We sell 1/16-scale radio-controlled crawlers and their spares online.
We need a micro steering servo of the 17 g class. Customers fit it themselves, and most of our returns are stripped gears and torn leads.

1. Volume is 100,000 a year. Cost ex works is at most €6.50 with lead and plug. We supply horns and fixing screws.
2. At 6 V: 0.30 N m at stall, 0.10 N m lasting, and 60 degrees in 0.13 s.
3. The receiver supplies 4.8 to 6 V and at most 1 A. Its pulse is 1 to 2 ms at 50 Hz, for 45 degrees each way. A jammed wheel must not burn the servo out.
4. The lead reaches a receiver 95 mm from the case. Its plug fits three 0.64 mm square pins at 2.54 mm. A tug on the lead must not reach the joints inside.
5. The servo drops into a chassis opening of 29.5 x 13.5 mm, which has a notch for the lead at the output end. It is fixed through two 4.5 mm holes, 36 mm apart. There is room for 22 mm below the plate, 16 mm above it and 47 mm over the fixings.
6. The output axis lies 6.5 to 8 mm from the middle of the opening, so that the steering link runs straight.
7. The output takes our horns: 25-tooth spline, 5.9 mm, M2.5 screw. Customers press them on by thumb, with up to 100 N.
8. Running to the end of travel at full torque must break nothing.
9. Mass is 17 g.
10. It works from -20 to +60 °C, outdoors, in dust. It won't be sold as waterproof.
11. Our returns bench must be able to open it with a screwdriver and change any gear.
12. The maker hobs small gears and moulds plastics. Its finest hob is module 0.3, and assembly is by hand.

---

**What the numbers ask of the motor**

The cost aim points to a stock brushed motor. The N20 size turns 16,000 rpm at 6 V and, in the winding I choose, stalls at 2.6 mN m and 0.8 A, inside the receiver's 1 A. One of 2.3 mN m would end 1 % short of the torque, at 0.297 N m, with nothing over for losses that I can only guess. Its can is 12 mm across, 10 mm over the flats and 15 mm long, so it fits between the side walls.

Speed allows a ratio of at most 16,000 x 6 / 460 = 209. Torque needs about 183: 0.30 N m divided by 2.5 mN m (after 0.23 V lost in the driver) and by 0.656, for four stages at 0.9 each. The window is narrow, and whole teeth must fall inside it.

**Four stages in an 11 mm wide room**

The opening leaves a case 13 mm wide, about 11 mm inside. I scallop the walls to 11.2 mm round the wheels, which leaves 0.9 mm of plastic. A wheel can then be 10.65 mm across: 35 teeth at module 0.3, the finest hob.

The pinion has 8 teeth. Its root circle is 1.89 mm, which leaves 0.33 mm round a 1.24 mm bore. Seven teeth would leave 0.17 mm.

- Three stages of 8:35 give 84:1 and only 2.5 x 84 x 0.73 = 153 mN m.
- Four such stages give 366:1 and 0.23 s for 60 degrees.
- Three of 8:35 and a last one of 14:34 give 203:1 and 332 mN m, inside the window, which is the choice. The larger last pinion also suits the highest load.

Set out in a row, the centres alone take 3 x 6.35 + 7.2 = 26 mm, and the end wheel takes the train past the case. So I fold it. Gears 1 and 3 share a pin in the middle of the case, and gear 2 turns above the motor. The output stands 7.2 mm from the middle, inside the window for the steering link.

The motor stands shaft up at the other end. Lying down, it would need a crown gear, which a spur hob can't cut.

**Teeth that don't strip**

At stall the output wheel's teeth carry 0.332 N m / 5.1 mm = 65 N. Over a 2.3 mm face at module 0.3 that is 94 MPa before any form factor, already above the strength of acetal, about 65 MPa. So the gears are metal. The form factor makes it about 280 MPa, so the bronze must be hard-drawn, which isn't specified yet.

The two slow wheels are phosphor bronze and their pinions 42CrMo4 steel, used as sold. The two fast wheels are brass, since the more loaded one sees only 7 N. The first pinion turns fastest on its pin, so it is bronze and its own bearing. All the compound gears run greased on hardened 1.2 mm pins.

In each of these gears the pinion's teeth are turned down to a stub and pressed into the wheel. Pinion and wheel can then each be hobbed right through.

**The output, its bearings and its stops**

The shaft is turned from drawn brass spline bar, so no spline has to be cut. The journal must lie below the spline's roots, at 4.98 mm. The bush therefore goes on from below, and the wheel traps it.

A bronze ring 1.2 mm long guides the top with 0.02 mm of play. A ball bearing would cost more. The 3.34 mm stem runs in the gear deck with 0.06 mm of play.

A thumb's 100 N lands on a step in the deck. Its ring, from 2.2 to 3.14 mm, sees about 25 MPa. Two ribs under the deck carry the load to the side walls. From there it hangs on the case screws, with up to 39 N on each of the nearer two.

A tab on the output wheel meets two lugs in the top cover at 90 degrees each way. At stall it presses with 0.332 N m / 4.3 mm = 77 N on 1.8 x 1.45 mm, or 30 MPa. The controller is to keep within 80 degrees, and the potentiometer's track ends at 105, so the stops protect it.

**Reading the angle**

A carbon potentiometer clips under the deck. Its slit shaft springs onto a D-shaped tail on the output, without play. The tail's flat and the wheel seat's flat face the same way and are milled in one holding. This clocks the stop tab to the wiper with no adjustment.

**A three-piece case**

A milled aluminium case would weigh 2.6 times as much as an ABS one, and it would cost more. I choose ABS mouldings with 0.5 degrees of draft, whose tools open without slides.

A tub with a lid would need a separate gear plate. With three pieces, the middle one carries the deck: gears go in from above, motor and electronics from below. Lips locate the covers. Four 1.4 x 23 mm screws run from the base into the top cover. Welding would save them but would stop the returns bench. So would glue on the motor, which carries a pressed-on pinion: two pips on the bottom cover hold it in instead. Their tips are 0.8 mm across and give where the motor is long.

The top steps down over gear 2, where no height is needed. Two ears on the top cover rest on the chassis plate.

**Electronics and lead**

The board is 12.3 x 10.8 mm and sits beside the motor, under the potentiometer, whose legs solder straight into it. It carries the controller and the motor driver. After 2 s of stall it is to hold at a tenth of the duty: 6 V x 0.8 A x 0.1 = 0.5 W at most.

A reversal at full speed would briefly draw nearly twice the stall current, over the 1 A allowed. So on a reversal the duty is to rise only as the motor slows, which the wiper shows. Duty and speed, as shares of full, add up to 1 at most, and the draw to 0.8 A x 1 = 0.8 A, as at stall.

The lead leaves through a rubber grommet that lies flush with the end wall. A flange inside takes a pull, and a dovetail takes a push.

**Assembly and service**

1. Press the pinions into their wheels. Put the bush and then the wheel on the output shaft.
2. Clip the potentiometer into the middle case, slide in the motor with its pinion and set the case on a nest that holds the motor up.
3. Slide gear 1 sideways under the hood over the motor pinion, then push in both pins.
4. Drop on gears 2 and 3, then push the output home with the potentiometer backed.
5. Grease, and fit the top cover.
6. Solder in the board from the open base, seat the grommet, fit the bottom cover and drive the screws.

**Check against the brief**

- Cost: not costed; €6.50 needs quotes at 100,000 a year. The brushed motor, carbon potentiometer, plain bush and slide-free case tools serve it.
- Stall torque: met by sum at 20 °C. With 0.23 V lost in the driver, 2.6 x 0.96 x 203 x 0.656 = 332 mN m, a tenth over for the guessed losses. The real losses are to be tested. At 60 °C warmer copper leaves 332 / 1.16 = 286 mN m, a miss: may it drop there?
- Lasting torque: to be tested. Tooth flanks are estimated at 700 to 750 MPa, so the soft wheels bed in and backlash grows. That is beyond bronze's usual rating: wear and motor heat must be worked out.
- Speed: 0.127 s by sum, before friction; to be tested. Over 2 % of drag calls for a faster motor.
- Supply: to be tested. Stall takes 0.8 A, to be checked at -20 °C, where copper resists 16 % less: 0.8 / 0.84 = 0.95 A. With its duty held back, a reversal draws no more than stall does, which costs some response. Pulse response, 45 degrees each way and stall protection depend on the controller's program; to be tested.
- Lead and plug: met, about 107 mm from case to plug against 95, and sockets at 2.54 mm. Only the slot's squeeze holds the lead, so the tug is to be tested; if it slips, it needs a stop inside.
- Chassis: met. The case measures 29.23 x 13.23 mm at its widest, 20 mm below the plate, 14.5 mm above it and 42 mm over the ears. The holes are as given.
- Output axis: met, 7.2 mm. Spline and screw: met, 25 teeth on 5.9 mm and M2.5.
- Thumb push: to be tested, for the bending of the deck, which must first be worked out.
- End of travel: to be tested. At stall the stop tab presses on the cover with 30 MPa, and the middle pin's upper end with about 71 N on 2.1 x 1.2 mm, or 28 MPa. ABS yields at little more at 60 °C, so the top cover needs a stronger plastic or larger faces. The running rotor's blow must be added.
- Mass: missed. I estimate 19 g, and the lead adds about 1 g. The torque needs the metal gears and the motor, so I ask the buyer: will 21 g do, with 1 g for what the estimate may miss?
- Temperature and dust: to be tested. Only lips and the grommet keep dust out, and the output has no seal, which it needs if grit gets in.
- Service: met. With the bottom cover off, the motor and its pinion come out as one spare, with two wires to resolder. The other gears can be changed; for gear 1 the middle pin must be drawn.

Three more weak spots stay open. Backlash at the horn is about 1.9 degrees by estimate: is that close enough? With every gear seat at its limit the 8:35 mesh has no margin, and at -20 °C the ABS draws it about 0.02 mm tighter, so the teeth or the seats' tolerances must change. Each servo gets a test of current and noise. There is no clutch, so a crash reaches the teeth. Stripped gears lead the returns, so that load must be worked out and the buyer asked for a horn that gives.

**What holds up the release**

The controller's program, with its stall hold and its gentle reversal, is not written yet. The mass, the torque at 60 °C, the backlash and the horn wait for the buyer's answers. The sums and changes named above are open too.

design.py (build123d, millimetres) builds the pieces and their assembly, and ends with product, the parts list, where each made piece names the folder of its shop programs. Its other words: bodies: what moves as one, the first standing still; joins: how the copies of a body hold; joints: a tree, each at 0 in the pose drawn; stops: copies that meet at the end of a range; couples: gears, screws, belts and cables; cables: drawn only; order: each copy with the way it comes from, and how far; show: about six seconds of the product at work; yearly: how many are made in a year; spec: the ratings, loads, sizes and flows of such a product; drives: what moves each axis; tolerances: datums, sizes and fits that matter, by piece.

FILE: design.py
"""Micro steering servo of the 17 g class: three-piece case, four spur stages, 203:1."""
from math import acos, cos, degrees, pi, radians, sin, sqrt, tan

from build123d import *


# Case. Its three pieces share one origin, the middle of the base; the output lies at +x.
CASE_L, CASE_W, CORNER_R = 29, 13, 0.8  # at the upper seam
WALL, DRAFT = 1.0, 0.5
SEAM_LOW, SEAM_HIGH = 6.6, 20
LOW_DECK, HIGH_DECK, EDGE_R = 27.4, 30.6, 0.55
FLARE = (SEAM_HIGH - SEAM_LOW) * tan(radians(DRAFT))  # what the draft adds at the lower seam
LOW_WALL = 1.05  # of the middle case and the bottom cover
LOW_INSET = LOW_WALL - FLARE
EAR_SPAN, EAR_T, EAR_R, EAR_EDGE_R = 42, 1.7, 0.6, 0.2
EAR_PITCH, EAR_HOLE, EAR_SLOT = 36, 4.5, 1.8
LOBE_R, LOBE_BLEND = 3.7, 0.3
BOSS_D, BOSS_H, BOSS_EDGE_R = 3.1, 1.1, 0.35
LAND_D, LAND_H, SPLINE_HOLE = 9, 0.3, 6.2
PANEL_X, PANEL_L, PANEL_W, PANEL_DEPTH = -8.7, 6.7, 10.8, 0.4
DIMPLE_D, DIMPLE_DEPTH, NUB_D = 2.2, 0.35, 0.8
NOTCH_L, NOTCH_W, NOTCH_H, NOTCH_R, BASE_R = 3.3, 3.2, 0.9, 1.2, 0.45
FLOOR = 1.1
LOW_CEILING, HIGH_CEILING = 25.9, HIGH_DECK - WALL
DECK_UNDER, DECK_TOP, PAD_H = 17.3, 18.7, 0.2  # the gear deck and its thrust pads
LIP_T, LIP_H, LIP_PLAY, LEAD_IN = 0.95, 0.8, 0.05, 0.2  # lips that locate the covers
CORNER_LIP = 1.4  # the lower lips at the lead's end also carry the board
RIB_T, WEB_T = 1.2, 1.25

# Case screws
SCREW_INSET = 1.7
SCREW_X, SCREW_Y = CASE_L / 2 - SCREW_INSET, CASE_W / 2 - SCREW_INSET
SCREW_D, SCREW_L, SCREW_PITCH = 1.4, 23, 0.45
SCREW_HEAD_D, SCREW_HEAD_H = 2.8, NOTCH_H
SCREW_CLEAR, SCREW_PILOT, PILOT_DEPTH, SCREW_BOSS_R = 1.5, 1.1, 4.4, 1.85

# Gear train: 20 degree involute, as (teeth, profile shift, tip diameter, thinning for backlash)
MODULE, PRESSURE_ANGLE = 0.3, 20
PINION_TEETH, WHEEL_TEETH = (8, 0.4, 3.2, 0), (35, -0.75, 10.65, 0.04)  # first three stages
LAST_TEETH, OUTPUT_TEETH = (14, 0.3, 4.95, 0.02), (34, -0.3, 10.6, 0.02)
STAGE_RATIO, LAST_RATIO = WHEEL_TEETH[0] / PINION_TEETH[0], OUTPUT_TEETH[0] / LAST_TEETH[0]

# Axes. The middle pin stands on x = 0, under the boss; the end pin stands over the motor.
OUTPUT_X = MODULE * (LAST_TEETH[0] + OUTPUT_TEETH[0]) / 2
# The 8:35 pair runs free and in unbroken mesh at centres from 6.31 to 6.465. Seats (0.05) and run-out (0.02) move it either way,
# and the tooth force opens the play on the pins by 0.02 to 0.045: a lot scatters from 6.32 to 6.44, where the contact ratio is 1.09.
MOTOR_X = -6.35
SEAT_POSITION, BORE_POSITION = 0.1, 0.02  # position tolerances of the moulded seats and the reamed bores
SEAT_BAND = [-0.06, 0.04]  # the seats' sizes lie on the tight side, where the plastic gives
TRAVEL, COMMANDED, STEERING = 90, 80, 45  # each side of centre: to the stops, the controller's limit, a pulse of 1 or 2 ms

# Compound gears: a pinion, which runs on its pin, pressed into its wheel. Pinion, its length and bore, face width, joining bore, grip in it
GEARS = {
    1: dict(pinion=PINION_TEETH, length=4, bore=1.24, face=0.8, seat=2.8, grip=0.035),
    2: dict(pinion=PINION_TEETH, length=3.2, bore=1.23, face=0.8, seat=2.8, grip=0.04),
    3: dict(pinion=LAST_TEETH, length=4.7, bore=1.22, face=1.8, seat=4.2, grip=0.04),
}
# The narrow stub teeth (h8) grip the softer wheel (H7), which closes the pinion's bore by 0.025 at most, and stand out under it as a thrust face
STUB_PROUD = 0.1
BREAK, END_FLOAT = 0.1, 0.2
WHEEL_WAY_D = 11.2  # the side walls are scalloped to clear the wheels
PIN_D, PIN_PRESS, PIN_SLIP = 1.2, 1.18, 1.21
MIDDLE_PIN_L, END_PIN_L, PIN_DEPTH, PIN_BOSS_D = 12.5, 5.7, 1.2, 3.4
HOOD_D, HOOD_FRONT, ROOF_D, ROOF_UNDER = 6.2, 0.6, 3.7, 20.15  # the hood over the motor pinion carries the end pin
GEAR1_Z, GEAR2_Z = DECK_TOP + PAD_H, 21.7
GEAR3_Z = GEAR1_Z + GEARS[1]["length"]
GEAR1_SLIDE = 1.2  # gear 1 comes in sideways, under the hood
MOTOR_PINION_L, MOTOR_PINION_BORE = 1.6, 0.985

# Output. The spline is the 25-tooth, 5.9 mm servo spline (Futaba size) with an M2.5 horn screw.
SPLINE_D, SPLINE_L, SPLINE_TOP, SPLINE_CHAMFER = 5.9, 3.9, 34.5, 0.4
SPLINE_TEETH, SPLINE_ROOT_D, SPLINE_LAND, SPLINE_GROOVE = 25, 5.35, 0.24, 0.08
HORN_THREAD, HORN_PITCH, HORN_DEPTH, HORN_DRILL_DEPTH, HORN_SINK = 2.5, 0.45, 4.5, 6.2, 2.7
JOURNAL_D, KNURL_D, STEM_D, STEM_BORE, STEM_END, STEM_BOSS_D = 4.98, 4.06, 3.34, 3.4, 16.9, 5.2
TAIL_PIN_D, TAIL_PIN_END, TAIL_PIN_LEAD = 2, 13.3, 0.3  # the pin that turns the potentiometer, a 2 mm D-shaft 1.5 over its flat
SEAT_FLAT, TAIL_FLAT, TAIL_FLAT_L = 1.7, 0.5, 2.9  # the two flats, given from the axis, face one way and clock the stop tab to the wiper
OUTPUT_WHEEL_Z, OUTPUT_FACE, OUTPUT_BORE, OUTPUT_PILOT, HUB_D, HUB_H = 25.1, 2.3, 4, 3.3, 5.4, 1.7
BUSH_BORE, BUSH_D, BUSH_L, BUSH_SEAT = 5, 7, 1.2, 7  # a light push fit in the cover
# The stop tab is three teeth wide and meets a lug flat on flat, over 1.8 x 1.45 at radius 4.3: 77 N and 30 MPa at stall
TAB_W, TAB_ROOT_R, LUG_L, LUG_GAP = 2.15, 1.5, 3.4, 0.25
SHOULDER_Z = OUTPUT_WHEEL_Z + OUTPUT_FACE + HUB_H
BUSH_Z = SHOULDER_Z + END_FLOAT
BUSH_ROOF = BUSH_Z + BUSH_L
SHAFT_L = SPLINE_TOP - TAIL_PIN_END

# Motor of the N20 size
MOTOR_D, MOTOR_FLATS, MOTOR_L, MOTOR_PLAY = 12, 10, 15, 0.03
NOSE_D, NOSE_SEAT, NOSE_H, TAIL_D, TAIL_H = 4, 4.01, 0.7, 4.6, 1
MOTOR_SHAFT_D, MOTOR_SHAFT_L, ARMATURE_D, ARMATURE_L = 1, 2.6, 7.4, 9
MOTOR_TAG_Y, MOTOR_RIB_X, MOTOR_RIB_END = 3.7, 2.2, 9
TAG_W, TAG_T, TAG_L = 1, 0.3, 0.9
PIP_D, PIP_X, PIP_LEAN = 1.2, 4.2, 10  # two pips on the bottom cover hold the motor in; their tips give where it is long

# Potentiometer and its snap hooks
POT_L, POT_W, POT_H, POT_TOP, POT_PLAY = 8.6, 9.4, 4.5, 15.8, 0.05
POT_GRIP, HOOK_PLAY = 0.1, 0.2  # the ribs pinch the body, so it can't rock; the barbs have room to snap in
# Its hollow acetal shaft is slit and springs onto the output's tail pin without play. It floats in the body, so it is no bearing
POT_SHAFT_D, POT_FLOAT, POT_SQUEEZE, POT_SLIT, POT_SLIT_L = 4, 0.15, 0.03, 0.3, 2.8
POT_CORNER_R, POT_RIB_X, POT_HOLE = 2.2, 1.8, 2.2
LEG_X, LEG_PITCH, LEG_D, LEG_PROUD = -3.2, 2, 0.6, 0.8  # its three stiff legs stand in the board
HOOK_T, HOOK_W, HOOK_NOSE, BARB = 1.05, 2.4, 1.0, 0.3
WINDOW_L, SHUT_OFF = 1.0, 3

# Control board, with its pads given from its middle
BOARD_X, BOARD_L, BOARD_W, BOARD_T, BOARD_PLAY = 7.3, 12.3, 10.8, 0.8, 0.2
BOARD_Z = SEAM_LOW + LIP_H
BOARD_POST_X, BOARD_POST_L, BOARD_CORNER_R, BOARD_NOTCH_R = 2.2, 2, 0.5, 1.95
LEAD_PADS = [(1.2, y) for y in (-1.8, 0, 1.8)]  # ground, supply, signal
POT_PADS = [(OUTPUT_X + LEG_X - BOARD_X, y) for y in (-LEG_PITCH, 0, LEG_PITCH)]  # ground, wiper, supply
MOTOR_PADS = [(-5, y) for y in (-MOTOR_TAG_Y, MOTOR_TAG_Y)]
LEAD_HOLE, LEG_HOLE, MOTOR_WIRE_HOLE = 0.8, 0.9, 0.6

# Lead and grommet. The grommet lies flush, so the case drops into an opening of 29.5 x 13.5 with a notch for the lead
CORE_D, MOTOR_WIRE_D = 1.2, 0.6
NECK_W, NECK_H, DOVETAIL, FLANGE, FLANGE_T = 5, 4.4, 15, 0.4, 1.2  # its flange takes a pull, its dovetail a push
NECK_SQUEEZE, SLOT_W, SLOT_H = 0.5, 3.5, 1.05  # the case squeezes the neck, and the slot grips the lead
LEAD_Z = 3.6
LEAD_RUN = [
    (21, 0, 5.7, 25, 1.2), (26, -1.4, 6.4, 50, 1.2), (29, -5, 6.8, 65, 1.2), (29.2, -10.2, 7, 90, 1.2),
    (25.7, -16.7, 6.5, 115, 1.2), (20, -20.5, 5.5, 125, 1.2), (12.5, -22.7, 4.5, 120, 1.2), (5, -23.2, 3.6, 115, 1.2),
    (-3.5, -23.8, 3, 125, 1.2), (-11, -23.9, 2.8, 130, 1.2), (-18.5, -23.7, 3, 150, 1.2), (-25, -22.7, 3.4, 190, 1.2),
    (-30.5, -20.9, 3.8, 220, 1.2), (-36, -18.6, 4.4, 238, 1.35), (-43, -17.8, 4.7, 242, 1.7),
]

# JR servo plug: three sockets at 2.54 mm for 0.64 mm square pins
PLUG_L, PLUG_W, PLUG_T, PLUG_PITCH, PLUG_MOUTH, PLUG_FUNNEL = 13.8, 7.8, 2.5, 2.54, 1, 0.25
PLUG_KEY_R, PLUG_EDGE_R, PLUG_CHAMFER, PLUG_GATE_D = 0.8, 0.3, 0.25, 0.5
GRIP_L, GRIP_W, GRIP_T = 4.8, 8, 2.9
CELL, CELL_FRONT, CONTACT, CONTACT_L, CRIMP_L, SQUARE_PIN = 1.7, 1, 1.6, 6, 5, 0.64
PLUG_X, PLUG_Y, PLUG_HEADING, PLUG_ROLL = -63, -17.6, -7, 64

UP = (Align.CENTER, Align.CENTER, Align.MIN)
DOWN = (Align.CENTER, Align.CENTER, Align.MAX)
SCREWS = [(i * SCREW_X, j * SCREW_Y) for i in (-1, 1) for j in (-1, 1)]


def drafted(outline, start, end, angle=DRAFT):
    """A prism of the outline between two heights that narrows away from the first."""
    with BuildPart() as prism:
        extrude(Pos(0, 0, start) * outline, abs(end - start), dir=(0, 0, end - start))
        walls = prism.faces().filter_by(lambda face: abs(face.normal_at().Z) < 0.5)
        draft(walls, Plane((0, 0, start), z_dir=(0, 0, end - start)), angle)
    return prism.part


def block(length, width, x=0, y=0, radius=0):
    with BuildSketch() as outline:
        with Locations((x, y)):
            RectangleRounded(length, width, radius) if radius else Rectangle(length, width)
    return outline.sketch


def disc(diameter, x=0):
    with BuildSketch() as outline:
        with Locations((x, 0)):
            Circle(diameter / 2)
    return outline.sketch


def flatted(diameter, flat):
    """A D: a disc with a flat at that distance along +x."""
    with BuildSketch() as outline:
        Circle(diameter / 2)
        with Locations((flat + diameter / 2, 0)):
            Rectangle(diameter, diameter, mode=Mode.SUBTRACT)
    return outline.sketch


def plan(grow=0):
    """The outline of the case."""
    return block(CASE_L + 2 * grow, CASE_W + 2 * grow, radius=CORNER_R + grow)


def room(inset):
    """The outline of the inside, with a screw boss in each corner."""
    radius = SCREW_BOSS_R - WALL + inset
    with BuildSketch() as outline:
        Rectangle(CASE_L - 2 * inset, CASE_W - 2 * inset)
        with GridLocations(CASE_L, CASE_W, 2, 2):
            RectangleRounded(2 * (SCREW_INSET + radius), 2 * (SCREW_INSET + radius), radius, mode=Mode.SUBTRACT)
    return outline.sketch


def softened(prism, radius, end=-1):
    """The prism with its upper (-1) or lower (0) edges rounded."""
    with BuildPart() as body:
        add(prism)
        fillet(body.faces().sort_by(Axis.Z)[end].edges(), radius)
    return body.part


def lips(inset, seam):
    """The spigot that stands on a seam, with its lead-in; it is hollowed out with its piece."""
    with BuildPart() as spigot:
        add(drafted(room(inset + LIP_PLAY), seam, seam + LIP_H))
        chamfer(spigot.faces().sort_by(Axis.Z)[-1].edges(), LEAD_IN)
    return spigot.part


def bore(diameter, mouth, end, x=0, y=0, lead_in=LEAD_IN):
    """A cored hole between two heights, with a lead-in at its mouth."""
    r, depth = diameter / 2, abs(end - mouth)
    with BuildPart(Plane((x, y, mouth), z_dir=(0, 0, end - mouth))) as pin:
        Cylinder(r, depth, align=UP)
        Cone(r + lead_in, r, lead_in, align=UP)
    return pin.part


def high_plan(inset=0):
    """The outline of the high deck with its lobe."""
    shrink = (LOW_DECK - SEAM_HIGH) * tan(radians(DRAFT))
    with BuildSketch() as outline:
        add(block(CASE_L / 2 - 2 * inset, CASE_W - 2 * inset, CASE_L / 4, radius=max(CORNER_R - inset, 0)))
        add(disc(2 * (LOBE_R + shrink - inset)))
        if not inset:
            fillet(outline.vertices().filter_by(lambda v: abs(v.X) < BREAK and abs(v.Y) < LOBE_R + LOBE_BLEND), LOBE_BLEND)
    return outline.sketch


def make_top_cover():
    with BuildPart() as cover:
        add(softened(drafted(plan(), SEAM_HIGH, LOW_DECK), EDGE_R))
        add(softened(drafted(high_plan(), SEAM_HIGH, HIGH_DECK), EDGE_R))

        # Mounting ears, each with a hole that opens to the tip
        with BuildSketch() as ears:
            RectangleRounded(EAR_SPAN, CASE_W, EAR_R)
            with GridLocations(EAR_PITCH, 0, 2, 1):
                Circle(EAR_HOLE / 2, mode=Mode.SUBTRACT)
            with GridLocations(EAR_SPAN, 0, 2, 1):
                Rectangle(EAR_SPAN - EAR_PITCH, EAR_SLOT, mode=Mode.SUBTRACT)
            fillet(ears.vertices().filter_by(lambda v: abs(v.Y) < EAR_SLOT and abs(v.X) > EAR_PITCH / 2), EAR_EDGE_R + BREAK)
        add(softened(drafted(ears.sketch, SEAM_HIGH, SEAM_HIGH + EAR_T), EAR_EDGE_R))

        # Land round the spline, boss over the middle pin, label panel with its dimple
        add(softened(drafted(disc(LAND_D, OUTPUT_X), HIGH_DECK, HIGH_DECK + LAND_H), LAND_H / 2))
        add(softened(drafted(disc(BOSS_D), HIGH_DECK, HIGH_DECK + BOSS_H), BOSS_EDGE_R))
        panel = LOW_DECK - PANEL_DEPTH
        add(drafted(block(PANEL_L, PANEL_W, PANEL_X, radius=EAR_EDGE_R), LOW_DECK, panel, SHUT_OFF), mode=Mode.SUBTRACT)
        add(drafted(disc(DIMPLE_D, PANEL_X), panel, panel - DIMPLE_DEPTH, 20), mode=Mode.SUBTRACT)
        add(drafted(disc(NUB_D, PANEL_X), panel - DIMPLE_DEPTH, panel - DIMPLE_DEPTH / 3, 20))

        # Gear room
        add(drafted(room(WALL), SEAM_HIGH, LOW_CEILING), mode=Mode.SUBTRACT)
        add(drafted(room(WALL) & high_plan(WALL), SEAM_HIGH, HIGH_CEILING), mode=Mode.SUBTRACT)
        for x, wheel_top in (
            (MOTOR_X, GEAR2_Z + STUB_PROUD + GEARS[2]["face"]),
            (0, GEAR3_Z + STUB_PROUD + GEARS[3]["face"]),
            (OUTPUT_X, SHOULDER_Z),
        ):
            add(drafted(disc(WHEEL_WAY_D, x), SEAM_HIGH, wheel_top + LUG_GAP), mode=Mode.SUBTRACT)

        # A pad under the dimple keeps the wall even
        add(drafted(disc(DIMPLE_D + 2 * WALL, PANEL_X), LOW_CEILING, LOW_CEILING - DIMPLE_DEPTH, 20))

        # Seats of the gear pins; their lead-ins lean the long pin by the 0.1 that deck and cover may differ
        for x, ceiling, gear_top, pin_top in (
            (0, HIGH_CEILING, GEAR3_Z + GEARS[3]["length"], GEAR1_Z - PIN_DEPTH + MIDDLE_PIN_L),
            (MOTOR_X, LOW_CEILING, GEAR2_Z + GEARS[2]["length"], GEAR2_Z - PIN_DEPTH + END_PIN_L),
        ):
            add(drafted(disc(PIN_BOSS_D, x), ceiling, gear_top + END_FLOAT))
            add(bore(PIN_SLIP, gear_top + END_FLOAT, pin_top + END_FLOAT, x), mode=Mode.SUBTRACT)

        # Seat of the bush, and the two stop lugs, which the ceiling and the side walls back
        lug_end, lug_in = OUTPUT_WHEEL_Z + OUTPUT_FACE + LUG_GAP, HUB_D / 2 + 2 * LEAD_IN
        lug_w = CASE_W / 2 - WALL / 2 - lug_in
        add(drafted(disc(BUSH_D + 2 * WALL, OUTPUT_X), HIGH_CEILING, BUSH_Z + BREAK))
        for side in (-1, 1):
            add(drafted(block(LUG_L, lug_w, OUTPUT_X - (TAB_W + LUG_L) / 2, side * (lug_in + lug_w / 2)), HIGH_CEILING, lug_end))
        add(bore(BUSH_SEAT + 2 * LIP_PLAY, lug_end, BUSH_Z + BREAK, OUTPUT_X, lead_in=BREAK), mode=Mode.SUBTRACT)
        add(bore(BUSH_SEAT, BUSH_Z + BREAK, BUSH_ROOF, OUTPUT_X, lead_in=LIP_PLAY), mode=Mode.SUBTRACT)
        add(bore(SPLINE_HOLE, HIGH_DECK + LAND_H, BUSH_Z, OUTPUT_X, lead_in=BREAK), mode=Mode.SUBTRACT)

        # Pilot holes of the case screws
        for x, y in SCREWS:
            add(bore(SCREW_PILOT, SEAM_HIGH, SEAM_HIGH + PILOT_DEPTH, x, y), mode=Mode.SUBTRACT)
    return cover.part


def screw_way(x, y, low, high, waist=None):
    """The hole of a case screw: two drafted core pins that meet at its waist."""
    waist = waist or (low + high) / 2
    with BuildPart() as pins:
        for end in (low, high):
            add(drafted(Pos(x, y) * disc(SCREW_CLEAR + 2 * abs(end - waist) * tan(radians(DRAFT))), end, waist))
    return pins.part


def hook_window(side):
    """The steel that reaches through the deck to form the top of a barb."""
    low, face = POT_TOP - POT_H - HOOK_PLAY, POT_L / 2 + POT_PLAY
    open_out, lean = ((DECK_TOP - low) * tan(radians(angle)) for angle in (SHUT_OFF, DRAFT))
    with BuildPart() as steel:
        for z, inner, outer, width in ((low, face - WINDOW_L, face, HOOK_W), (DECK_TOP, face - WINDOW_L - open_out, face + lean, HOOK_W + 2 * open_out)):
            with BuildSketch(Plane.XY.offset(z)):
                with Locations((OUTPUT_X + side * (inner + outer) / 2, 0)):
                    Rectangle(outer - inner, width)
        loft(ruled=True)
    return steel.part


def hood_room():
    """The seat of the motor's nose, and the room of the pinion under the hood."""
    with BuildPart() as steel:
        add(bore(NOSE_SEAT, DECK_UNDER, DECK_TOP, MOTOR_X))
        with Locations((MOTOR_X, 0, DECK_TOP)):
            Cone(NOSE_SEAT / 2, ROOF_D / 2, ROOF_UNDER - DECK_TOP, align=UP)
    return steel.part


def make_middle_case():
    with BuildPart() as case:
        add(drafted(plan(FLARE), SEAM_LOW, SEAM_HIGH))
        add(lips(WALL, SEAM_HIGH))

        # Gear well above the deck, where the lips give way to gear 1, and the motor room below
        gear_way = tip_d(WHEEL_TEETH) + GEAR1_SLIDE
        with BuildSketch() as well:
            add(room(WALL + LIP_PLAY + LIP_T))
            add(block(gear_way, CASE_W - 2 * LOW_WALL, GEAR1_SLIDE / 2))
            add(disc(WHEEL_WAY_D))
        add(drafted(well.sketch, SEAM_HIGH + LIP_H, DECK_TOP), mode=Mode.SUBTRACT)
        add(drafted(block(gear_way + LEAD_IN, CASE_W, GEAR1_SLIDE / 2), SEAM_HIGH + LIP_H, SEAM_HIGH), mode=Mode.SUBTRACT)
        add(drafted(room(LOW_INSET), SEAM_LOW, DECK_UNDER), mode=Mode.SUBTRACT)

        # Hood over the motor pinion, and the seats of the gear pins
        with BuildSketch() as hood:
            add(disc(HOOD_D, MOTOR_X))
            add(block(HOOD_D, HOOD_D, MOTOR_X + HOOD_FRONT + HOOD_D / 2), mode=Mode.SUBTRACT)
        add(drafted(hood.sketch, DECK_TOP, GEAR2_Z - PAD_H))
        add(drafted(disc(ROOF_D, MOTOR_X), ROOF_UNDER, GEAR2_Z - PAD_H))
        add(hood_room(), mode=Mode.SUBTRACT)
        for x, z in ((0, GEAR1_Z), (MOTOR_X, GEAR2_Z)):
            add(drafted(disc(PIN_BOSS_D, x), z - PAD_H, z))
            add(bore(PIN_PRESS, z, z - PIN_DEPTH, x, lead_in=BREAK), mode=Mode.SUBTRACT)

        # Lower bearing of the output, on two ribs that take a push on the horn and seat the potentiometer
        across = CASE_W - WALL
        for side in (-1, 1):
            add(drafted(block(RIB_T, across, OUTPUT_X + side * POT_RIB_X), DECK_UNDER, POT_TOP))
        add(drafted(disc(STEM_BOSS_D, OUTPUT_X), DECK_UNDER, POT_TOP))
        add(bore(STEM_BORE, DECK_TOP, STEM_END, OUTPUT_X), mode=Mode.SUBTRACT)
        add(bore(POT_HOLE, POT_TOP, STEM_END, OUTPUT_X), mode=Mode.SUBTRACT)

        # Cross web, ribs on the motor's flats, and ribs that key the potentiometer and hold the board down
        add(drafted(block(WEB_T, across, MOTOR_X + MOTOR_D / 2 + BREAK + WEB_T / 2), DECK_UNDER, BOARD_Z))
        for x, pitch, gap, end in (
            (MOTOR_X, MOTOR_RIB_X, MOTOR_FLATS + 2 * MOTOR_PLAY, MOTOR_RIB_END),
            (OUTPUT_X, POT_RIB_X, POT_W - POT_GRIP, BOARD_Z + BOARD_T + BOARD_PLAY),
        ):
            with BuildSketch() as ribs:
                with Locations((x, 0)), GridLocations(2 * pitch, (across + gap) / 2, 2, 2):
                    Rectangle(RIB_T, (across - gap) / 2)
            for rib in ribs.faces():
                add(drafted(rib, DECK_UNDER, end))

        # Snap hooks of the potentiometer
        for side in (-1, 1):
            inner, tip = POT_L / 2 + POT_PLAY - BARB - POT_PLAY, POT_TOP - POT_H - HOOK_PLAY - HOOK_NOSE
            length = BARB + HOOK_T + 2 * POT_PLAY
            with BuildPart(mode=Mode.PRIVATE) as hook:
                add(drafted(block(length, HOOK_W, OUTPUT_X + side * (inner + length / 2)), DECK_UNDER, tip))
                nose = hook.faces().sort_by(Axis.Z)[0]
                chamfer(nose.edges().sort_by(Axis.X)[0 if side > 0 else -1], BARB + BREAK, HOOK_NOSE - LEAD_IN, reference=nose)
            add(hook.part)
            add(hook_window(side), mode=Mode.SUBTRACT)

        for x, y in SCREWS:
            add(screw_way(x, y, SEAM_LOW, SEAM_HIGH), mode=Mode.SUBTRACT)
    return case.part


def neck_plan(start, end):
    """The grommet's dovetail between two distances outward from the outer face of the end wall; it widens outward."""
    with BuildSketch() as outline:
        inner, outer = (NECK_W / 2 + (LOW_WALL + x) * tan(radians(DOVETAIL)) for x in (start, end))
        Polygon((start, -inner), (end, -outer), (end, outer), (start, inner), align=None)
    return outline.sketch


def grommet_notch():
    return drafted(Pos(CASE_L / 2 + FLARE, 0) * neck_plan(-2 * WALL, WALL), SEAM_LOW, SEAM_LOW - NECK_H, SHUT_OFF)


def make_bottom_cover():
    with BuildPart() as cover:
        add(softened(drafted(plan(FLARE), SEAM_LOW, 0), BASE_R, 0))
        add(lips(LOW_INSET, SEAM_LOW))

        # The hollow leaves a lip behind the motor, and four posts under the board
        length, width = CASE_L - 2 * LOW_INSET, CASE_W - 2 * LOW_INSET
        with BuildSketch() as hollow:
            add(room(LOW_INSET))
            with Locations((-length / 2, 0)):
                Rectangle(2 * (LIP_PLAY + LIP_T), width, mode=Mode.SUBTRACT)
            with Locations((BOARD_POST_X, 0)), GridLocations(0, width, 1, 2):
                Rectangle(BOARD_POST_L, 2 * (LIP_PLAY + LIP_T), mode=Mode.SUBTRACT)
            with Locations((SCREW_X, 0)), GridLocations(0, width, 1, 2):
                Rectangle(2 * (SCREW_BOSS_R + CORNER_LIP), 2 * CORNER_LIP, mode=Mode.SUBTRACT)
        add(drafted(hollow.sketch, BOARD_Z, FLOOR), mode=Mode.SUBTRACT)

        # Notch for the grommet
        add(grommet_notch(), mode=Mode.SUBTRACT)

        # Pips that press on the motor's back, clear of its tail and its wires
        for side in (-1, 1):
            add(drafted(disc(PIP_D, MOTOR_X + side * PIP_X), FLOOR, DECK_UNDER - MOTOR_L, PIP_LEAN))

        # Corner notches for the screw heads; the floor steps up over them and keeps its thickness
        for x, y in SCREWS:
            corner = x / SCREW_X * CASE_L / 2, y / SCREW_Y * CASE_W / 2
            step = block(2 * (NOTCH_L + FLOOR), 2 * (NOTCH_W + FLOOR), *corner, NOTCH_R + FLOOR) & plan(-WALL / 2)
            add(drafted(step, FLOOR, FLOOR + NOTCH_H))
            add(drafted(block(2 * NOTCH_L, 2 * NOTCH_W, *corner, NOTCH_R), 0, NOTCH_H), mode=Mode.SUBTRACT)
            add(screw_way(x, y, NOTCH_H, SEAM_LOW, waist=NOTCH_H + LEAD_IN), mode=Mode.SUBTRACT)
    return cover.part


def tip_d(teeth):
    return teeth[2]


def polar(radius, turn):
    return radius * cos(radians(turn)), radius * sin(radians(turn))


def gear_outline(teeth):
    """Involute teeth, the first centred on +x. They run a little past the tip circle, which the blank sets."""
    count, shift, tip, thinning = teeth
    angle = radians(PRESSURE_ANGLE)
    pitch_r, root_r, end_r = MODULE * count / 2, MODULE * (count / 2 - 1.25 + shift), tip / 2 + MODULE / 20
    thickness = MODULE * (pi / 2 + 2 * shift * tan(angle)) - thinning

    def flank(r):
        roll = acos(min(pitch_r * cos(angle) / r, 1))
        return degrees(thickness / (2 * pitch_r) + tan(angle) - angle - tan(roll) + roll)

    radii = [root_r + (end_r - root_r) * k / 5 for k in range(6)]
    with BuildSketch() as outline:
        with BuildLine():
            for turn in (360 * k / count for k in range(count)):
                rising, falling = ([polar(r, turn + side * flank(r)) for r in radii] for side in (-1, 1))
                Spline(rising)
                Line(rising[-1], falling[-1])
                Spline(falling[::-1])
                ThreePointArc(falling[0], polar(root_r, turn + 180 / count), polar(root_r, turn + 360 / count - flank(root_r)))
        make_face()
    return outline.sketch


def spline_corners():
    """The straight-flanked serration of the spline."""
    land, groove = degrees(SPLINE_LAND / SPLINE_D), 180 / SPLINE_TEETH - degrees(SPLINE_GROOVE / SPLINE_ROOT_D)
    tooth = [(SPLINE_ROOT_D, -groove), (SPLINE_D, -land), (SPLINE_D, land), (SPLINE_ROOT_D, groove)]
    return [polar(diameter / 2, 360 * k / SPLINE_TEETH + turn) for k in range(SPLINE_TEETH) for diameter, turn in tooth]


def turned(profile):
    """A solid of revolution about z from (radius, height) corners."""
    with BuildPart() as blank:
        with BuildSketch(Plane.XZ):
            Polygon(*profile, align=None)
        revolve(axis=Axis.Z)
    return blank.part


def ring_profile(bore_d, outer_d, length, lead_in=BREAK):
    """A plain ring with a lead-in at the top of its bore."""
    r = bore_d / 2
    return [(r, 0), (outer_d / 2, 0), (outer_d / 2, length), (r + lead_in, length), (r, length - lead_in)]


def pinion_profile(number):
    gear = GEARS[number]
    r, stub, tip, shoulder = gear["bore"] / 2, (gear["seat"] + gear["grip"]) / 2, tip_d(gear["pinion"]) / 2, gear["face"] + STUB_PROUD
    return [(r + BREAK, 0), (stub - BREAK, 0), (stub, BREAK), (stub, shoulder), (tip, shoulder), (tip, gear["length"]), (r, gear["length"]), (r, BREAK)]


def toothed(profile, teeth):
    with BuildPart() as gear:
        add(turned(profile))
        extrude(gear_outline(teeth), max(z for _, z in profile), mode=Mode.INTERSECT)
    return gear.part


def compound_pinion(number):
    return toothed(pinion_profile(number), GEARS[number]["pinion"])


def compound_wheel(number):
    gear = GEARS[number]
    return toothed(ring_profile(gear["seat"], tip_d(WHEEL_TEETH), gear["face"]), WHEEL_TEETH)


def make_first_pinion():
    return compound_pinion(1)


def make_second_pinion():
    return compound_pinion(2)


def make_third_pinion():
    return compound_pinion(3)


def make_fast_wheel():
    """The wheel of gears 1 and 2."""
    return compound_wheel(1)


def make_third_wheel():
    return compound_wheel(3)


def make_motor_pinion():
    r, tip = MOTOR_PINION_BORE / 2, tip_d(PINION_TEETH) / 2
    return toothed([(r + BREAK, 0), (tip, 0), (tip, MOTOR_PINION_L), (r, MOTOR_PINION_L), (r, BREAK)], PINION_TEETH)


def hub_corners(stock=0):
    """Where the root fillet of the stop tab leaves the tab's side, and where it meets the hub."""
    hub, side, fillet_r = HUB_D / 2 + stock, TAB_W / 2 + stock, TAB_ROOT_R - stock
    reach = hub + fillet_r
    x = sqrt(reach**2 - (side + fillet_r) ** 2)
    return (x, side), (x * hub / reach, (side + fillet_r) * hub / reach)


def make_output_wheel():
    # The journal is turned from spline bar, so the bush goes on from below and this wheel traps it
    tip, top = tip_d(OUTPUT_TEETH) / 2, OUTPUT_FACE + HUB_H
    with BuildPart() as wheel:
        blank = ring_profile(OUTPUT_PILOT, 2 * tip, top, (OUTPUT_BORE - OUTPUT_PILOT) / 2 + LEAD_IN)
        add(toothed(blank, OUTPUT_TEETH))
        extrude(flatted(OUTPUT_BORE, SEAT_FLAT), top, mode=Mode.SUBTRACT)
        with BuildSketch() as hub:
            Circle(HUB_D / 2)
            Rectangle(tip + WALL, TAB_W, align=(Align.MIN, Align.CENTER))
            fillet(hub.vertices().filter_by(lambda v: v.X < tip and abs(v.Y) > BREAK), TAB_ROOT_R)
        with BuildSketch(Plane.XY.offset(top)) as relief:
            Circle(tip + 2 * WALL)
            add(hub.sketch, mode=Mode.SUBTRACT)
        extrude(relief.sketch, -HUB_H, mode=Mode.SUBTRACT)
    return wheel.part


def drill_point(diameter, angle=118):
    return diameter / 2 / tan(radians(angle / 2))


def make_output_shaft():
    """From the bottom: flatted tail pin, stem, knurled and flatted wheel seat, journal, spline."""
    foot, seat, shoulder = (z - TAIL_PIN_END for z in (STEM_END, OUTPUT_WHEEL_Z, SHOULDER_Z))
    head = SHAFT_L - SPLINE_L
    tail, stem, knurl, journal, tip = TAIL_PIN_D / 2, STEM_D / 2, KNURL_D / 2, JOURNAL_D / 2, SPLINE_D / 2 + BREAK
    end, thread, core = SPLINE_D / 2 - SPLINE_CHAMFER, HORN_THREAD / 2, (HORN_THREAD - HORN_PITCH) / 2
    profile = [
        (0, 0), (tail - TAIL_PIN_LEAD, 0), (tail, TAIL_PIN_LEAD), (tail, foot),
        (stem - BREAK, foot), (stem, foot + BREAK), (stem, seat), (knurl, seat + knurl - stem), (knurl, shoulder),
        (journal - BREAK, shoulder), (journal, shoulder + BREAK), (journal, head - end + journal),
        (tip, head + tip - end), (tip, SHAFT_L - tip + end), (end, SHAFT_L),
        (HORN_SINK / 2, SHAFT_L), (thread, SHAFT_L - HORN_SINK / 2 + thread), (thread, SHAFT_L - HORN_DEPTH), (core, SHAFT_L - HORN_DEPTH),
        (core, SHAFT_L - HORN_DRILL_DEPTH), (0, SHAFT_L - HORN_DRILL_DEPTH - drill_point(2 * core)),
    ]
    with BuildPart() as shaft:
        add(turned(profile))
        with BuildSketch():
            Polygon(*spline_corners(), align=None)
        extrude(amount=SHAFT_L, mode=Mode.INTERSECT)
        for flat, length in ((TAIL_FLAT, TAIL_FLAT_L), (SEAT_FLAT, shoulder)):
            extrude(block(SPLINE_D, SPLINE_D, flat + SPLINE_D / 2), length, mode=Mode.SUBTRACT)
    return shaft.part


def make_output_bush():
    r, outer = BUSH_BORE / 2, BUSH_D / 2
    return turned([(r, 0), (outer, 0), (outer, BUSH_L - BREAK), (outer - BREAK, BUSH_L), (r + BREAK, BUSH_L), (r, BUSH_L - BREAK)])


def make_grommet():
    """Its origin lies on the lead, in the outer face of the end wall."""
    top, inside = SEAM_LOW - LEAD_Z, -WALL - BREAK
    with BuildPart() as grommet:
        add(drafted(neck_plan(inside - FLANGE_T / 2, FLANGE_T), top + NECK_SQUEEZE, top - NECK_H, SHUT_OFF))
        split(bisect_by=Plane.YZ, keep=Keep.BOTTOM)
        with BuildSketch(Plane.YZ.offset(inside)):
            with Locations((0, top + (NECK_SQUEEZE - NECK_H) / 2)):
                RectangleRounded(NECK_W + 2 * FLANGE, NECK_H + NECK_SQUEEZE + 2 * BREAK, FLANGE)
        extrude(amount=-FLANGE_T)
        with BuildSketch(Plane.YZ):
            SlotOverall(SLOT_W, SLOT_H)
        extrude(amount=inside - FLANGE_T, mode=Mode.SUBTRACT)
    return grommet.part


def make_control_board():
    with BuildPart() as board:
        with BuildSketch():
            RectangleRounded(BOARD_L, BOARD_W, BOARD_CORNER_R)
            with Locations((CASE_L / 2 - BOARD_X, 0)), GridLocations(0, CASE_W, 1, 2):
                RectangleRounded(2 * (SCREW_INSET + BOARD_NOTCH_R), 2 * (SCREW_INSET + BOARD_NOTCH_R), BOARD_NOTCH_R, mode=Mode.SUBTRACT)
        extrude(amount=BOARD_T)
        for pads, hole in ((LEAD_PADS, LEAD_HOLE), (POT_PADS, LEG_HOLE), (MOTOR_PADS, MOTOR_WIRE_HOLE)):
            with Locations(pads):
                Hole(hole / 2)
    return board.part


def pin(diameter, length):
    with BuildPart() as dowel:
        Cylinder(diameter / 2, length, align=UP)
        chamfer(dowel.edges().filter_by(GeomType.CIRCLE), BREAK)
    return dowel.part


def make_middle_pin():
    return pin(PIN_D, MIDDLE_PIN_L)


def make_end_pin():
    return pin(PIN_D, END_PIN_L)


def make_case_screw():
    with BuildPart() as screw:
        Cylinder(SCREW_HEAD_D / 2, SCREW_HEAD_H, align=UP)
        fillet(screw.edges().sort_by(Axis.Z)[-1], SCREW_HEAD_H / 2)
        Cylinder(SCREW_D / 2, SCREW_L, align=DOWN)
        chamfer(screw.faces().sort_by(Axis.Z)[0].edges(), SCREW_D / 5)
        with BuildSketch(Plane.XY.offset(SCREW_HEAD_H)):
            Rectangle(SCREW_D, SCREW_D / 4)
            Rectangle(SCREW_D / 4, SCREW_D)
        extrude(amount=-SCREW_HEAD_H * 2 / 3, mode=Mode.SUBTRACT)
    return screw.part


def make_motor_can():
    """Its origin is the middle of the front face."""
    with BuildPart() as can:
        with BuildSketch():
            Circle(MOTOR_D / 2)
            Rectangle(MOTOR_D, MOTOR_FLATS, mode=Mode.INTERSECT)
        extrude(amount=-MOTOR_L)
        chamfer(can.faces().sort_by(Axis.Z)[-1].edges(), LEAD_IN)
        Cylinder(NOSE_D / 2, NOSE_H, align=UP)
        with Locations((0, 0, -MOTOR_L)):
            Cylinder(TAIL_D / 2, TAIL_H, align=DOWN)
            with GridLocations(0, 2 * MOTOR_TAG_Y, 1, 2):
                Box(TAG_T, TAG_W, TAG_L, align=DOWN)
        with Locations((0, 0, -MOTOR_L / 2)):
            Cylinder(ARMATURE_D / 2 + LEAD_IN, ARMATURE_L + 2 * WALL, mode=Mode.SUBTRACT)
        with Locations((0, 0, NOSE_H)):
            Hole(MOTOR_SHAFT_D / 2 + MOTOR_PLAY, NOSE_H + MOTOR_L)
    return can.part


def make_motor_rotor():
    with BuildPart() as rotor:
        with Locations((0, 0, -MOTOR_L)):
            Cylinder(MOTOR_SHAFT_D / 2, MOTOR_L + MOTOR_SHAFT_L, align=UP)
        chamfer(rotor.faces().sort_by(Axis.Z)[-1].edges(), BREAK)
        with Locations((0, 0, -MOTOR_L / 2)):
            Cylinder(ARMATURE_D / 2, ARMATURE_L)
    return rotor.part


def make_potentiometer_body():
    """Its origin is the middle of the front face."""
    with BuildPart() as body:
        extrude(block(POT_L, POT_W, radius=POT_CORNER_R), -POT_H)
        chamfer(body.faces().sort_by(Axis.Z)[-1].edges(), LEAD_IN)
        Hole(POT_SHAFT_D / 2 + POT_FLOAT, POT_H - WALL)
        with Locations((LEG_X, 0, -POT_H)), GridLocations(0, LEG_PITCH, 1, 3):
            Cylinder(LEG_D / 2, POT_TOP - POT_H - BOARD_Z + LEG_PROUD, align=DOWN)
        chamfer(body.edges().group_by(Axis.Z)[0], LEG_D / 3)
    return body.part


def make_potentiometer_shaft():
    """The hollow shaft that carries the wiper. Its origin is the middle of the body's front face."""
    with BuildPart() as shaft:
        with Locations((0, 0, WALL - POT_H)):
            Cylinder(POT_SHAFT_D / 2, POT_H - WALL - BREAK, align=UP)
        extrude(flatted(TAIL_PIN_D - POT_SQUEEZE, TAIL_FLAT - POT_SQUEEZE / 2), -POT_SLIT_L, mode=Mode.SUBTRACT)
        with Locations((0, 0, -BREAK)):
            Cone(TAIL_FLAT - BREAK, TAIL_PIN_D / 2 + LEAD_IN, TAIL_FLAT, align=DOWN, mode=Mode.SUBTRACT)
        extrude(block(POT_SLIT, 2 * POT_SHAFT_D), -POT_SLIT_L, mode=Mode.SUBTRACT)
    return shaft.part


def make_plug_housing():
    """Its origin is the middle of the mating face; the lead leaves at +x."""
    with BuildPart() as plug:
        with BuildSketch(Plane.YZ) as nose:
            Rectangle(PLUG_W, PLUG_T)
            fillet(nose.vertices().group_by(Axis.Y)[-1], PLUG_KEY_R)
            fillet(nose.vertices().group_by(Axis.Y)[0], PLUG_EDGE_R)
        extrude(amount=PLUG_L - GRIP_L)
        chamfer(plug.faces().sort_by(Axis.X)[0].edges(), PLUG_CHAMFER)
        with BuildSketch(Plane.YZ.offset(PLUG_L)):
            RectangleRounded(GRIP_W, GRIP_T, BREAK)
        extrude(amount=-GRIP_L)
        with BuildSketch(Plane.YZ), GridLocations(PLUG_PITCH, 0, 3, 1):
            Rectangle(PLUG_MOUTH, PLUG_MOUTH)
        extrude(amount=CELL_FRONT, mode=Mode.SUBTRACT)
        chamfer([edge for mouth in plug.faces().sort_by(Axis.X)[0].inner_wires() for edge in mouth.edges()], PLUG_FUNNEL)
        with BuildSketch(Plane.YZ.offset(CELL_FRONT)), GridLocations(PLUG_PITCH, 0, 3, 1):
            Rectangle(CELL, CELL)
        extrude(amount=PLUG_L, mode=Mode.SUBTRACT)
        # Latch windows in the back
        with Locations((CELL_FRONT + CONTACT_L, 0, 0)), GridLocations(0, PLUG_PITCH, 1, 3):
            Box(CELL, PLUG_MOUTH, PLUG_T, align=DOWN, mode=Mode.SUBTRACT)
        # Gate mark
        with Locations((PLUG_L - GRIP_L / 2, 0, GRIP_T / 2)):
            Hole(PLUG_GATE_D / 2, LEAD_IN)
    return plug.part


def make_plug_socket():
    with BuildPart() as socket:
        with BuildSketch(Plane.YZ):
            Rectangle(CONTACT, CONTACT)
            Rectangle(SQUARE_PIN, SQUARE_PIN, mode=Mode.SUBTRACT)
        extrude(amount=CONTACT_L)
        with BuildSketch(Plane.YZ.offset(CONTACT_L)):
            Circle(CELL / 2)
            Circle(CORE_D / 2, mode=Mode.SUBTRACT)
        extrude(amount=CRIMP_L)
    return socket.part


PLUG_Z = (GRIP_W * sin(radians(PLUG_ROLL)) + GRIP_T * cos(radians(PLUG_ROLL))) / 2 - BREAK / 3
PLUG_PLACE = Location((PLUG_X, PLUG_Y, PLUG_Z)) * Rot(0, 0, PLUG_HEADING) * Rot(PLUG_ROLL, 0, 0)


def lead_core(k):
    """The way of one core from its pad to its socket: k is -1 for brown, 0 for red, 1 for yellow."""
    pad_x, pad_y = LEAD_PADS[k + 1]
    inside, outside = CASE_L / 2 + FLARE - WALL - BREAK - FLANGE_T, CASE_L / 2 + FLARE + BREAK
    mouth, crimp = ((PLUG_PLACE * Pos(x, k * PLUG_PITCH, 0)).position for x in (PLUG_L, CELL_FRONT + CONTACT_L + CRIMP_L / 2))
    way = [(Vector(BOARD_X + pad_x, pad_y, BOARD_Z), Vector(0, 0, -1)), *((Vector(x, k * CORE_D, LEAD_Z), Vector(1, 0, 0)) for x in (inside, outside))]
    spine = [Vector(outside, 0, LEAD_Z), *(Vector(row[:3]) for row in LEAD_RUN), (PLUG_PLACE * Pos(PLUG_L, 0, 0)).position]
    points = []
    for before, here, after, (*_, twist, pitch) in zip(spine, spine[1:], spine[2:], LEAD_RUN):
        ahead = (after - before).normalized()
        left = Vector(0, 0, 1).cross(ahead).normalized()
        points.append(here + (left * cos(radians(twist)) - ahead.cross(left) * sin(radians(twist))) * k * pitch)
    chain = [way[-1][0], *points, mouth]
    way += [(here, (after - here).normalized() + (here - before).normalized()) for before, here, after in zip(chain, chain[1:], chain[2:])]
    way += [(mouth, crimp - mouth), (crimp, crimp - mouth)]
    return [["case", list(point), list(ahead.normalized())] for point, ahead in way]


def motor_wire(side):
    """From its tag in a slack bow up to its pad."""
    pad_x, pad_y = MOTOR_PADS[side > 0]
    z = DECK_UNDER - MOTOR_L - TAG_L / 2
    return [
        ["case", [MOTOR_X + TAG_T / 2, side * MOTOR_TAG_Y, z], [1, 0, 0]],
        ["case", [MOTOR_X + MOTOR_D / 2 + WALL, pad_y, z], [1, 0, 0]],
        ["case", [BOARD_X + pad_x + WALL, pad_y, z + 2.5 * WALL], [0, 0, 1]],
        ["case", [BOARD_X + pad_x, pad_y, BOARD_Z], [0, 0, 1]],
    ]

if __name__ == "__main__":
    screw, socket, fast_wheel = make_case_screw(), make_plug_socket(), make_fast_wheel()
    assembly = Compound(children=[
        Location((0, 0, 0)) * make_middle_case(),  # Middle case-1
        Location((0, 0, 0)) * make_top_cover(),  # Top cover-1
        Location((0, 0, 0)) * make_bottom_cover(),  # Bottom cover-1
        *[Location((x, y, NOTCH_H), (180, 0, 0)) * screw for x, y in SCREWS],  # Case screw
        Location((MOTOR_X, 0, DECK_UNDER)) * make_motor_can(),  # Motor can-1
        Location((MOTOR_X, 0, DECK_UNDER)) * make_motor_rotor(),  # Motor rotor-1
        Location((MOTOR_X, 0, DECK_UNDER + MOTOR_SHAFT_L - MOTOR_PINION_L)) * make_motor_pinion(),  # Motor pinion-1
        Location((0, 0, GEAR1_Z - PIN_DEPTH)) * make_middle_pin(),  # Middle pin-1
        Location((MOTOR_X, 0, GEAR2_Z - PIN_DEPTH)) * make_end_pin(),  # End pin-1
        Location((0, 0, GEAR1_Z)) * make_first_pinion(),  # First pinion-1
        Location((0, 0, GEAR1_Z + STUB_PROUD)) * fast_wheel,  # Fast wheel-1
        Location((MOTOR_X, 0, GEAR2_Z)) * make_second_pinion(),  # Second pinion-1
        Location((MOTOR_X, 0, GEAR2_Z + STUB_PROUD), (0, 0, 180)) * fast_wheel,  # Fast wheel-2
        Location((0, 0, GEAR3_Z), (0, 0, 180 / LAST_TEETH[0])) * make_third_pinion(),  # Third pinion-1
        Location((0, 0, GEAR3_Z + STUB_PROUD)) * make_third_wheel(),  # Third wheel-1
        Location((OUTPUT_X, 0, TAIL_PIN_END)) * make_output_shaft(),  # Output shaft-1
        Location((OUTPUT_X, 0, OUTPUT_WHEEL_Z)) * make_output_wheel(),  # Output wheel-1
        Location((OUTPUT_X, 0, BUSH_Z)) * make_output_bush(),  # Output bush-1
        Location((OUTPUT_X, 0, POT_TOP)) * make_potentiometer_body(),  # Potentiometer body-1
        Location((OUTPUT_X, 0, POT_TOP)) * make_potentiometer_shaft(),  # Potentiometer shaft-1
        Location((BOARD_X, 0, BOARD_Z)) * make_control_board(),  # Control board-1
        Location((CASE_L / 2 + FLARE, 0, LEAD_Z)) * make_grommet(),  # Grommet-1
        PLUG_PLACE * make_plug_housing(),  # Plug housing-1
        *[PLUG_PLACE * Pos(CELL_FRONT, k * PLUG_PITCH, 0) * socket for k in (-1, 0, 1)],  # Plug socket
    ])

MOTOR = "brushed DC motor N20, 12 x 10 x 15, 6 V, 16000 rpm, stall 2.6 mN m at 0.8 A"
POTENTIOMETER = "servo potentiometer 5k linear, 210 deg, hollow shaft for a 2 mm D pin, board legs at 2 mm"
PLUG = "JR servo plug, 3 pins at 2.54 mm, 3 A, with crimp sockets"
STALL_TORQUE = 0.332
Z = [0, 0, 1]

product = {
    "name": "Micro steering servo, 17 g",
    "yearly": 100000,
    # The fast first pinion is bronze, for its bearing; the two slow, loaded ones are steel as it is sold, at about 30 HRC, greased on 60 HRC pins
    "pieces": {
        "Top cover": {"folder": "top_cover", "material": "ABS", "finish": "glossy black plastic"},
        "Middle case": {"folder": "middle_case", "material": "ABS", "finish": "glossy black plastic"},
        "Bottom cover": {"folder": "bottom_cover", "material": "ABS", "finish": "glossy black plastic"},
        "Output shaft": {"folder": "output_shaft", "material": "brass C360", "finish": "brass"},
        "Output wheel": {"folder": "output_wheel", "material": "phosphor bronze", "finish": "bronze"},
        "Output bush": {"folder": "output_bush", "material": "phosphor bronze", "finish": "bronze"},
        "Motor pinion": {"folder": "motor_pinion", "material": "brass C360", "finish": "brass"},
        "Fast wheel": {"folder": "fast_wheel", "material": "brass C360", "finish": "brass"},
        "Third wheel": {"folder": "third_wheel", "material": "phosphor bronze", "finish": "bronze"},
        "First pinion": {"folder": "first_pinion", "material": "phosphor bronze", "finish": "bronze"},
        "Second pinion": {"folder": "second_pinion", "material": "alloy steel 42CrMo4", "finish": "steel"},
        "Third pinion": {"folder": "third_pinion", "material": "alloy steel 42CrMo4", "finish": "steel"},
        "Grommet": {"folder": "grommet", "material": "TPE", "finish": "black rubber"},
        "Control board": {"folder": "control_board", "material": "FR4", "finish": "green"},
        "Middle pin": {"bought": "ground shaft pin 1.2 x 12.5, hardened steel, 60 HRC", "material": "hardened steel", "finish": "steel", "grams": 0.11},
        "End pin": {"bought": "ground shaft pin 1.2 x 5.7, hardened steel, 60 HRC", "material": "hardened steel", "finish": "steel", "grams": 0.05},
        "Case screw": {
            "bought": "thread-forming screw for plastics 1.4 x 23, low pan head, cross recess", "material": "steel", "finish": "blackened steel", "grams": 0.28,
            "threads": [{"male": True, "d": SCREW_D, "pitch": -SCREW_PITCH, "from": [0, 0, -SCREW_L], "to": [0, 0, 2 * PILOT_DEPTH - SCREW_L]}],
        },
        "Motor can": {"bought": MOTOR, "material": "steel, nickel plated", "finish": "nickel", "grams": 3.7},
        "Motor rotor": {"bought": MOTOR, "material": "steel", "finish": "steel", "grams": 1.3},
        "Potentiometer body": {"bought": POTENTIOMETER, "material": "PBT", "finish": "dark green plastic", "grams": 0.55},
        "Potentiometer shaft": {"bought": POTENTIOMETER, "material": "acetal (POM)", "finish": "white plastic", "grams": 0.05},
        "Plug housing": {"bought": PLUG, "material": "PA6", "finish": "#38383c plastic", "grams": 0.22},
        "Plug socket": {"bought": PLUG, "material": "phosphor bronze", "finish": "gold", "grams": 0.06},
    },
    "bodies": {
        "case": ["Middle case-1"],
        "output": ["Output shaft-1", "Output wheel-1", "Potentiometer shaft-1"],
        "third gear": ["Third pinion-1", "Third wheel-1"],
        "second gear": ["Second pinion-1", "Fast wheel-2"],
        "first gear": ["First pinion-1", "Fast wheel-1"],
        "rotor": ["Motor rotor-1", "Motor pinion-1"],
    },
    "joins": [
        ["Motor pinion-1", "Motor rotor-1", "press"],
        ["First pinion-1", "Fast wheel-1", "press"],
        ["Second pinion-1", "Fast wheel-2", "press"],
        ["Third pinion-1", "Third wheel-1", "press"],
        ["Output shaft-1", "Output wheel-1", "press"],
        ["Output shaft-1", "Potentiometer shaft-1", "press"],
        # The gear pins are only a push fit in the deck; it is their blind seats at both ends that keep them in
        ["Middle pin-1", "Middle case-1", "press"],
        ["End pin-1", "Middle case-1", "press"],
        # The motor is held between the deck and the bottom cover's pips, and keyed by its flats
        ["Potentiometer body-1", "Middle case-1", "snap"],
        ["Potentiometer body-1", "Control board-1", "solder"],
    ],
    # The output runs in the bush and, with its stem, in the deck. Teeth, pins and bearings are greased, which isn't drawn
    "joints": [
        {"name": "output", "type": "hinge", "on": "case", "moves": "output", "at": [OUTPUT_X, 0, BUSH_Z], "axis": Z, "range": [-TRAVEL, TRAVEL]},
        {"name": "third gear", "type": "hinge", "on": "case", "moves": "third gear", "at": [0, 0, GEAR3_Z + WALL], "axis": Z},
        {"name": "second gear", "type": "hinge", "on": "case", "moves": "second gear", "at": [MOTOR_X, 0, GEAR2_Z + WALL], "axis": Z},
        {"name": "first gear", "type": "hinge", "on": "case", "moves": "first gear", "at": [0, 0, GEAR1_Z + WALL], "axis": Z},
        {"name": "rotor", "type": "hinge", "on": "case", "moves": "rotor", "at": [MOTOR_X, 0, DECK_UNDER], "axis": Z},
    ],
    # The stops lie 10 degrees past the controller's limit and 15 short of the potentiometer's ends
    "stops": [{"joint": "output", "at": end, "between": ["Output wheel-1", "Top cover-1"]} for end in (-TRAVEL, TRAVEL)],
    "couples": [
        {"follows": "third gear", "drive": "output", "ratio": -LAST_RATIO, "between": ["Third pinion-1", "Output wheel-1"]},
        {"follows": "second gear", "drive": "third gear", "ratio": -STAGE_RATIO, "between": ["Second pinion-1", "Third wheel-1"]},
        {"follows": "first gear", "drive": "second gear", "ratio": -STAGE_RATIO, "between": ["First pinion-1", "Fast wheel-2"]},
        {"follows": "rotor", "drive": "first gear", "ratio": -STAGE_RATIO, "between": ["Motor pinion-1", "Fast wheel-1"]},
    ],
    "drives": [{"joint": "output", "by": ["Motor can-1", "Motor rotor-1"], "rated": 0.1, "peak": STALL_TORQUE, "speed": 460, "brake": False}],
    # Supply: 4.8 to 6 V from the receiver, 0.8 A at stall, by the red and brown cores to J1; the yellow core brings the pulse to U1.
    # Logic rail: 3.3 V, 5 mA, from the regulator U2 to the controller U1 and the potentiometer.
    # Motor: two red wires from J2 and the bridge Q1 to Q4 (1.8 A). U1 drives its two diagonals apart, with 0.1 ms of dead time; in reset all four are off.
    # Potentiometer: its legs stand in RV1, its wiper goes to U1's converter.
    # There is no mechanical brake, fuse or stop button: the drive ends with the supply.
    # U1 compares pulse and wiper, keeps its target within COMMANDED and lets go when the pulses end. After 2 s of stall (the motor
    # then 4 K warmer) it holds at a tenth of the duty, 0.5 W, until the output or the target moves.
    # On a reversal its duty rises only as the motor slows, so that the draw stays within the stall's. Its program isn't written here
    "cables": [
        *({"d": CORE_D, "finish": colour, "through": lead_core(k)} for k, colour in ((-1, "#9a5a3c plastic"), (0, "#f04a28 plastic"), (1, "#fad414 plastic"))),
        *({"d": MOTOR_WIRE_D, "finish": "red plastic", "through": motor_wire(side)} for side in (-1, 1)),
    ],
    # A nest holds the motor up until the case is turned over for the board.
    # The output is pushed home while an anvil backs the potentiometer. The board is programmed, and has its lead, with plug and grommet,
    # and its motor wires before it slides onto the potentiometer's legs. These and the motor's tags are then soldered from the open
    # base, with the lead lying away from them. Here grommet and plug come later, on their own
    "order": [
        {"put": ["Middle case-1"]},
        {"put": ["Potentiometer body-1", "Potentiometer shaft-1"], "from": [0, 0, -1], "travel": 16},
        {"group": "motor", "steps": [{"put": ["Motor can-1", "Motor rotor-1"]}, {"put": ["Motor pinion-1"], "from": Z, "travel": 4}]},
        {"put": ["@motor"], "from": [0, 0, -1], "travel": 16},
        {"group": "gear 1", "steps": [{"put": ["Fast wheel-1"]}, {"put": ["First pinion-1"], "from": Z, "travel": 3}]},
        {"put": ["@gear 1"], "path": [[GEAR1_SLIDE, 0, 0], [0, 0, 8]]},
        {"put": ["Middle pin-1", "End pin-1"], "from": Z, "travel": 8},
        {"group": "gear 2", "steps": [{"put": ["Fast wheel-2"]}, {"put": ["Second pinion-1"], "from": Z, "travel": 3}]},
        {"put": ["@gear 2"], "from": Z, "travel": 10},
        {"group": "gear 3", "steps": [{"put": ["Third wheel-1"]}, {"put": ["Third pinion-1"], "from": Z, "travel": 3}]},
        {"put": ["@gear 3"], "from": Z, "travel": 10},
        {"group": "output", "steps": [
            {"put": ["Output shaft-1"]},
            {"put": ["Output bush-1"], "from": [0, 0, -1], "travel": 19},
            {"put": ["Output wheel-1"], "from": [0, 0, -1], "travel": 17},
        ]},
        {"put": ["@output"], "from": Z, "travel": 19},
        {"put": ["Top cover-1"], "from": Z, "travel": 16},
        {"put": ["Control board-1"], "from": [0, 0, -1], "travel": 8},
        {"put": ["Grommet-1"], "from": [0, 0, -1], "travel": 7},
        {"put": ["Bottom cover-1"], "from": [0, 0, -1], "travel": 9},
        {"put": [f"Case screw-{n}" for n in range(1, 5)], "from": [0, 0, -1], "travel": SCREW_L + 2},
        {"put": ["Plug housing-1", "Plug socket-1", "Plug socket-2", "Plug socket-3"], "from": Z, "travel": 10},
    ],
    "show": [
        {"move": {"output": STEERING}, "seconds": 0.8},
        {"move": {"output": -STEERING}, "seconds": 1.2},
        {"move": {"output": COMMANDED}, "seconds": 1.4},
        {"move": {"output": -COMMANDED}, "seconds": 1.8},
        {"move": {"output": 0}, "seconds": 1},
    ],
    # The seats of the gear train hold their places from the middle pin's, and the bores of the pinions run true to their teeth
    "tolerances": {
        "Middle case": {
            "datums": [[PIN_D, 0, GEAR1_Z], [0, 0, GEAR1_Z - PIN_DEPTH / 2]],
            "features": [
                {"at": [0, 0, GEAR1_Z - PIN_DEPTH / 2], "size": SEAT_BAND},
                *({"at": [MOTOR_X, 0, z], "size": SEAT_BAND, "position": SEAT_POSITION} for z in (GEAR2_Z - PIN_DEPTH / 2, DECK_UNDER + NOSE_H)),
                {"at": [OUTPUT_X, 0, DECK_TOP - WALL], "position": SEAT_POSITION},
            ],
        },
        "Top cover": {
            "datums": [[PIN_D, 0, GEAR3_Z + GEARS[3]["length"] + END_FLOAT], [0, 0, HIGH_CEILING]],
            "features": [
                {"at": [0, 0, HIGH_CEILING], "size": SEAT_BAND},
                {"at": [MOTOR_X, 0, LOW_CEILING], "size": SEAT_BAND, "position": SEAT_POSITION},
                {"at": [OUTPUT_X, 0, BUSH_Z + BUSH_L / 2], "size": SEAT_BAND, "position": SEAT_POSITION},
            ],
        },
        "Motor pinion": {"features": [{"at": [0, 0, MOTOR_PINION_L / 2], "d": MOTOR_PINION_BORE, "size": "H5"}]},
        **{
            f"{name} pinion": {"features": [{"at": [0, 0, gear["length"] / 2], "d": gear["bore"], "size": "H7", "position": BORE_POSITION}]}
            for name, gear in zip(("First", "Second", "Third"), GEARS.values())
        },
    },
    # It rides in a model car and isn't sold as waterproof. The loads are the stall torque and a thumb that pushes the horn on
    "spec": {
        "grams": 17, "volts": 6, "celsius": [-20, 60], "use": "vehicle, outdoor",
        "loads": [{"joint": "output", "newton_metres": STALL_TORQUE}, {"on": "Output shaft-1", "newtons": 100, "way": [0, 0, -1], "at": [OUTPUT_X, 0, SPLINE_TOP]}],
    },
}
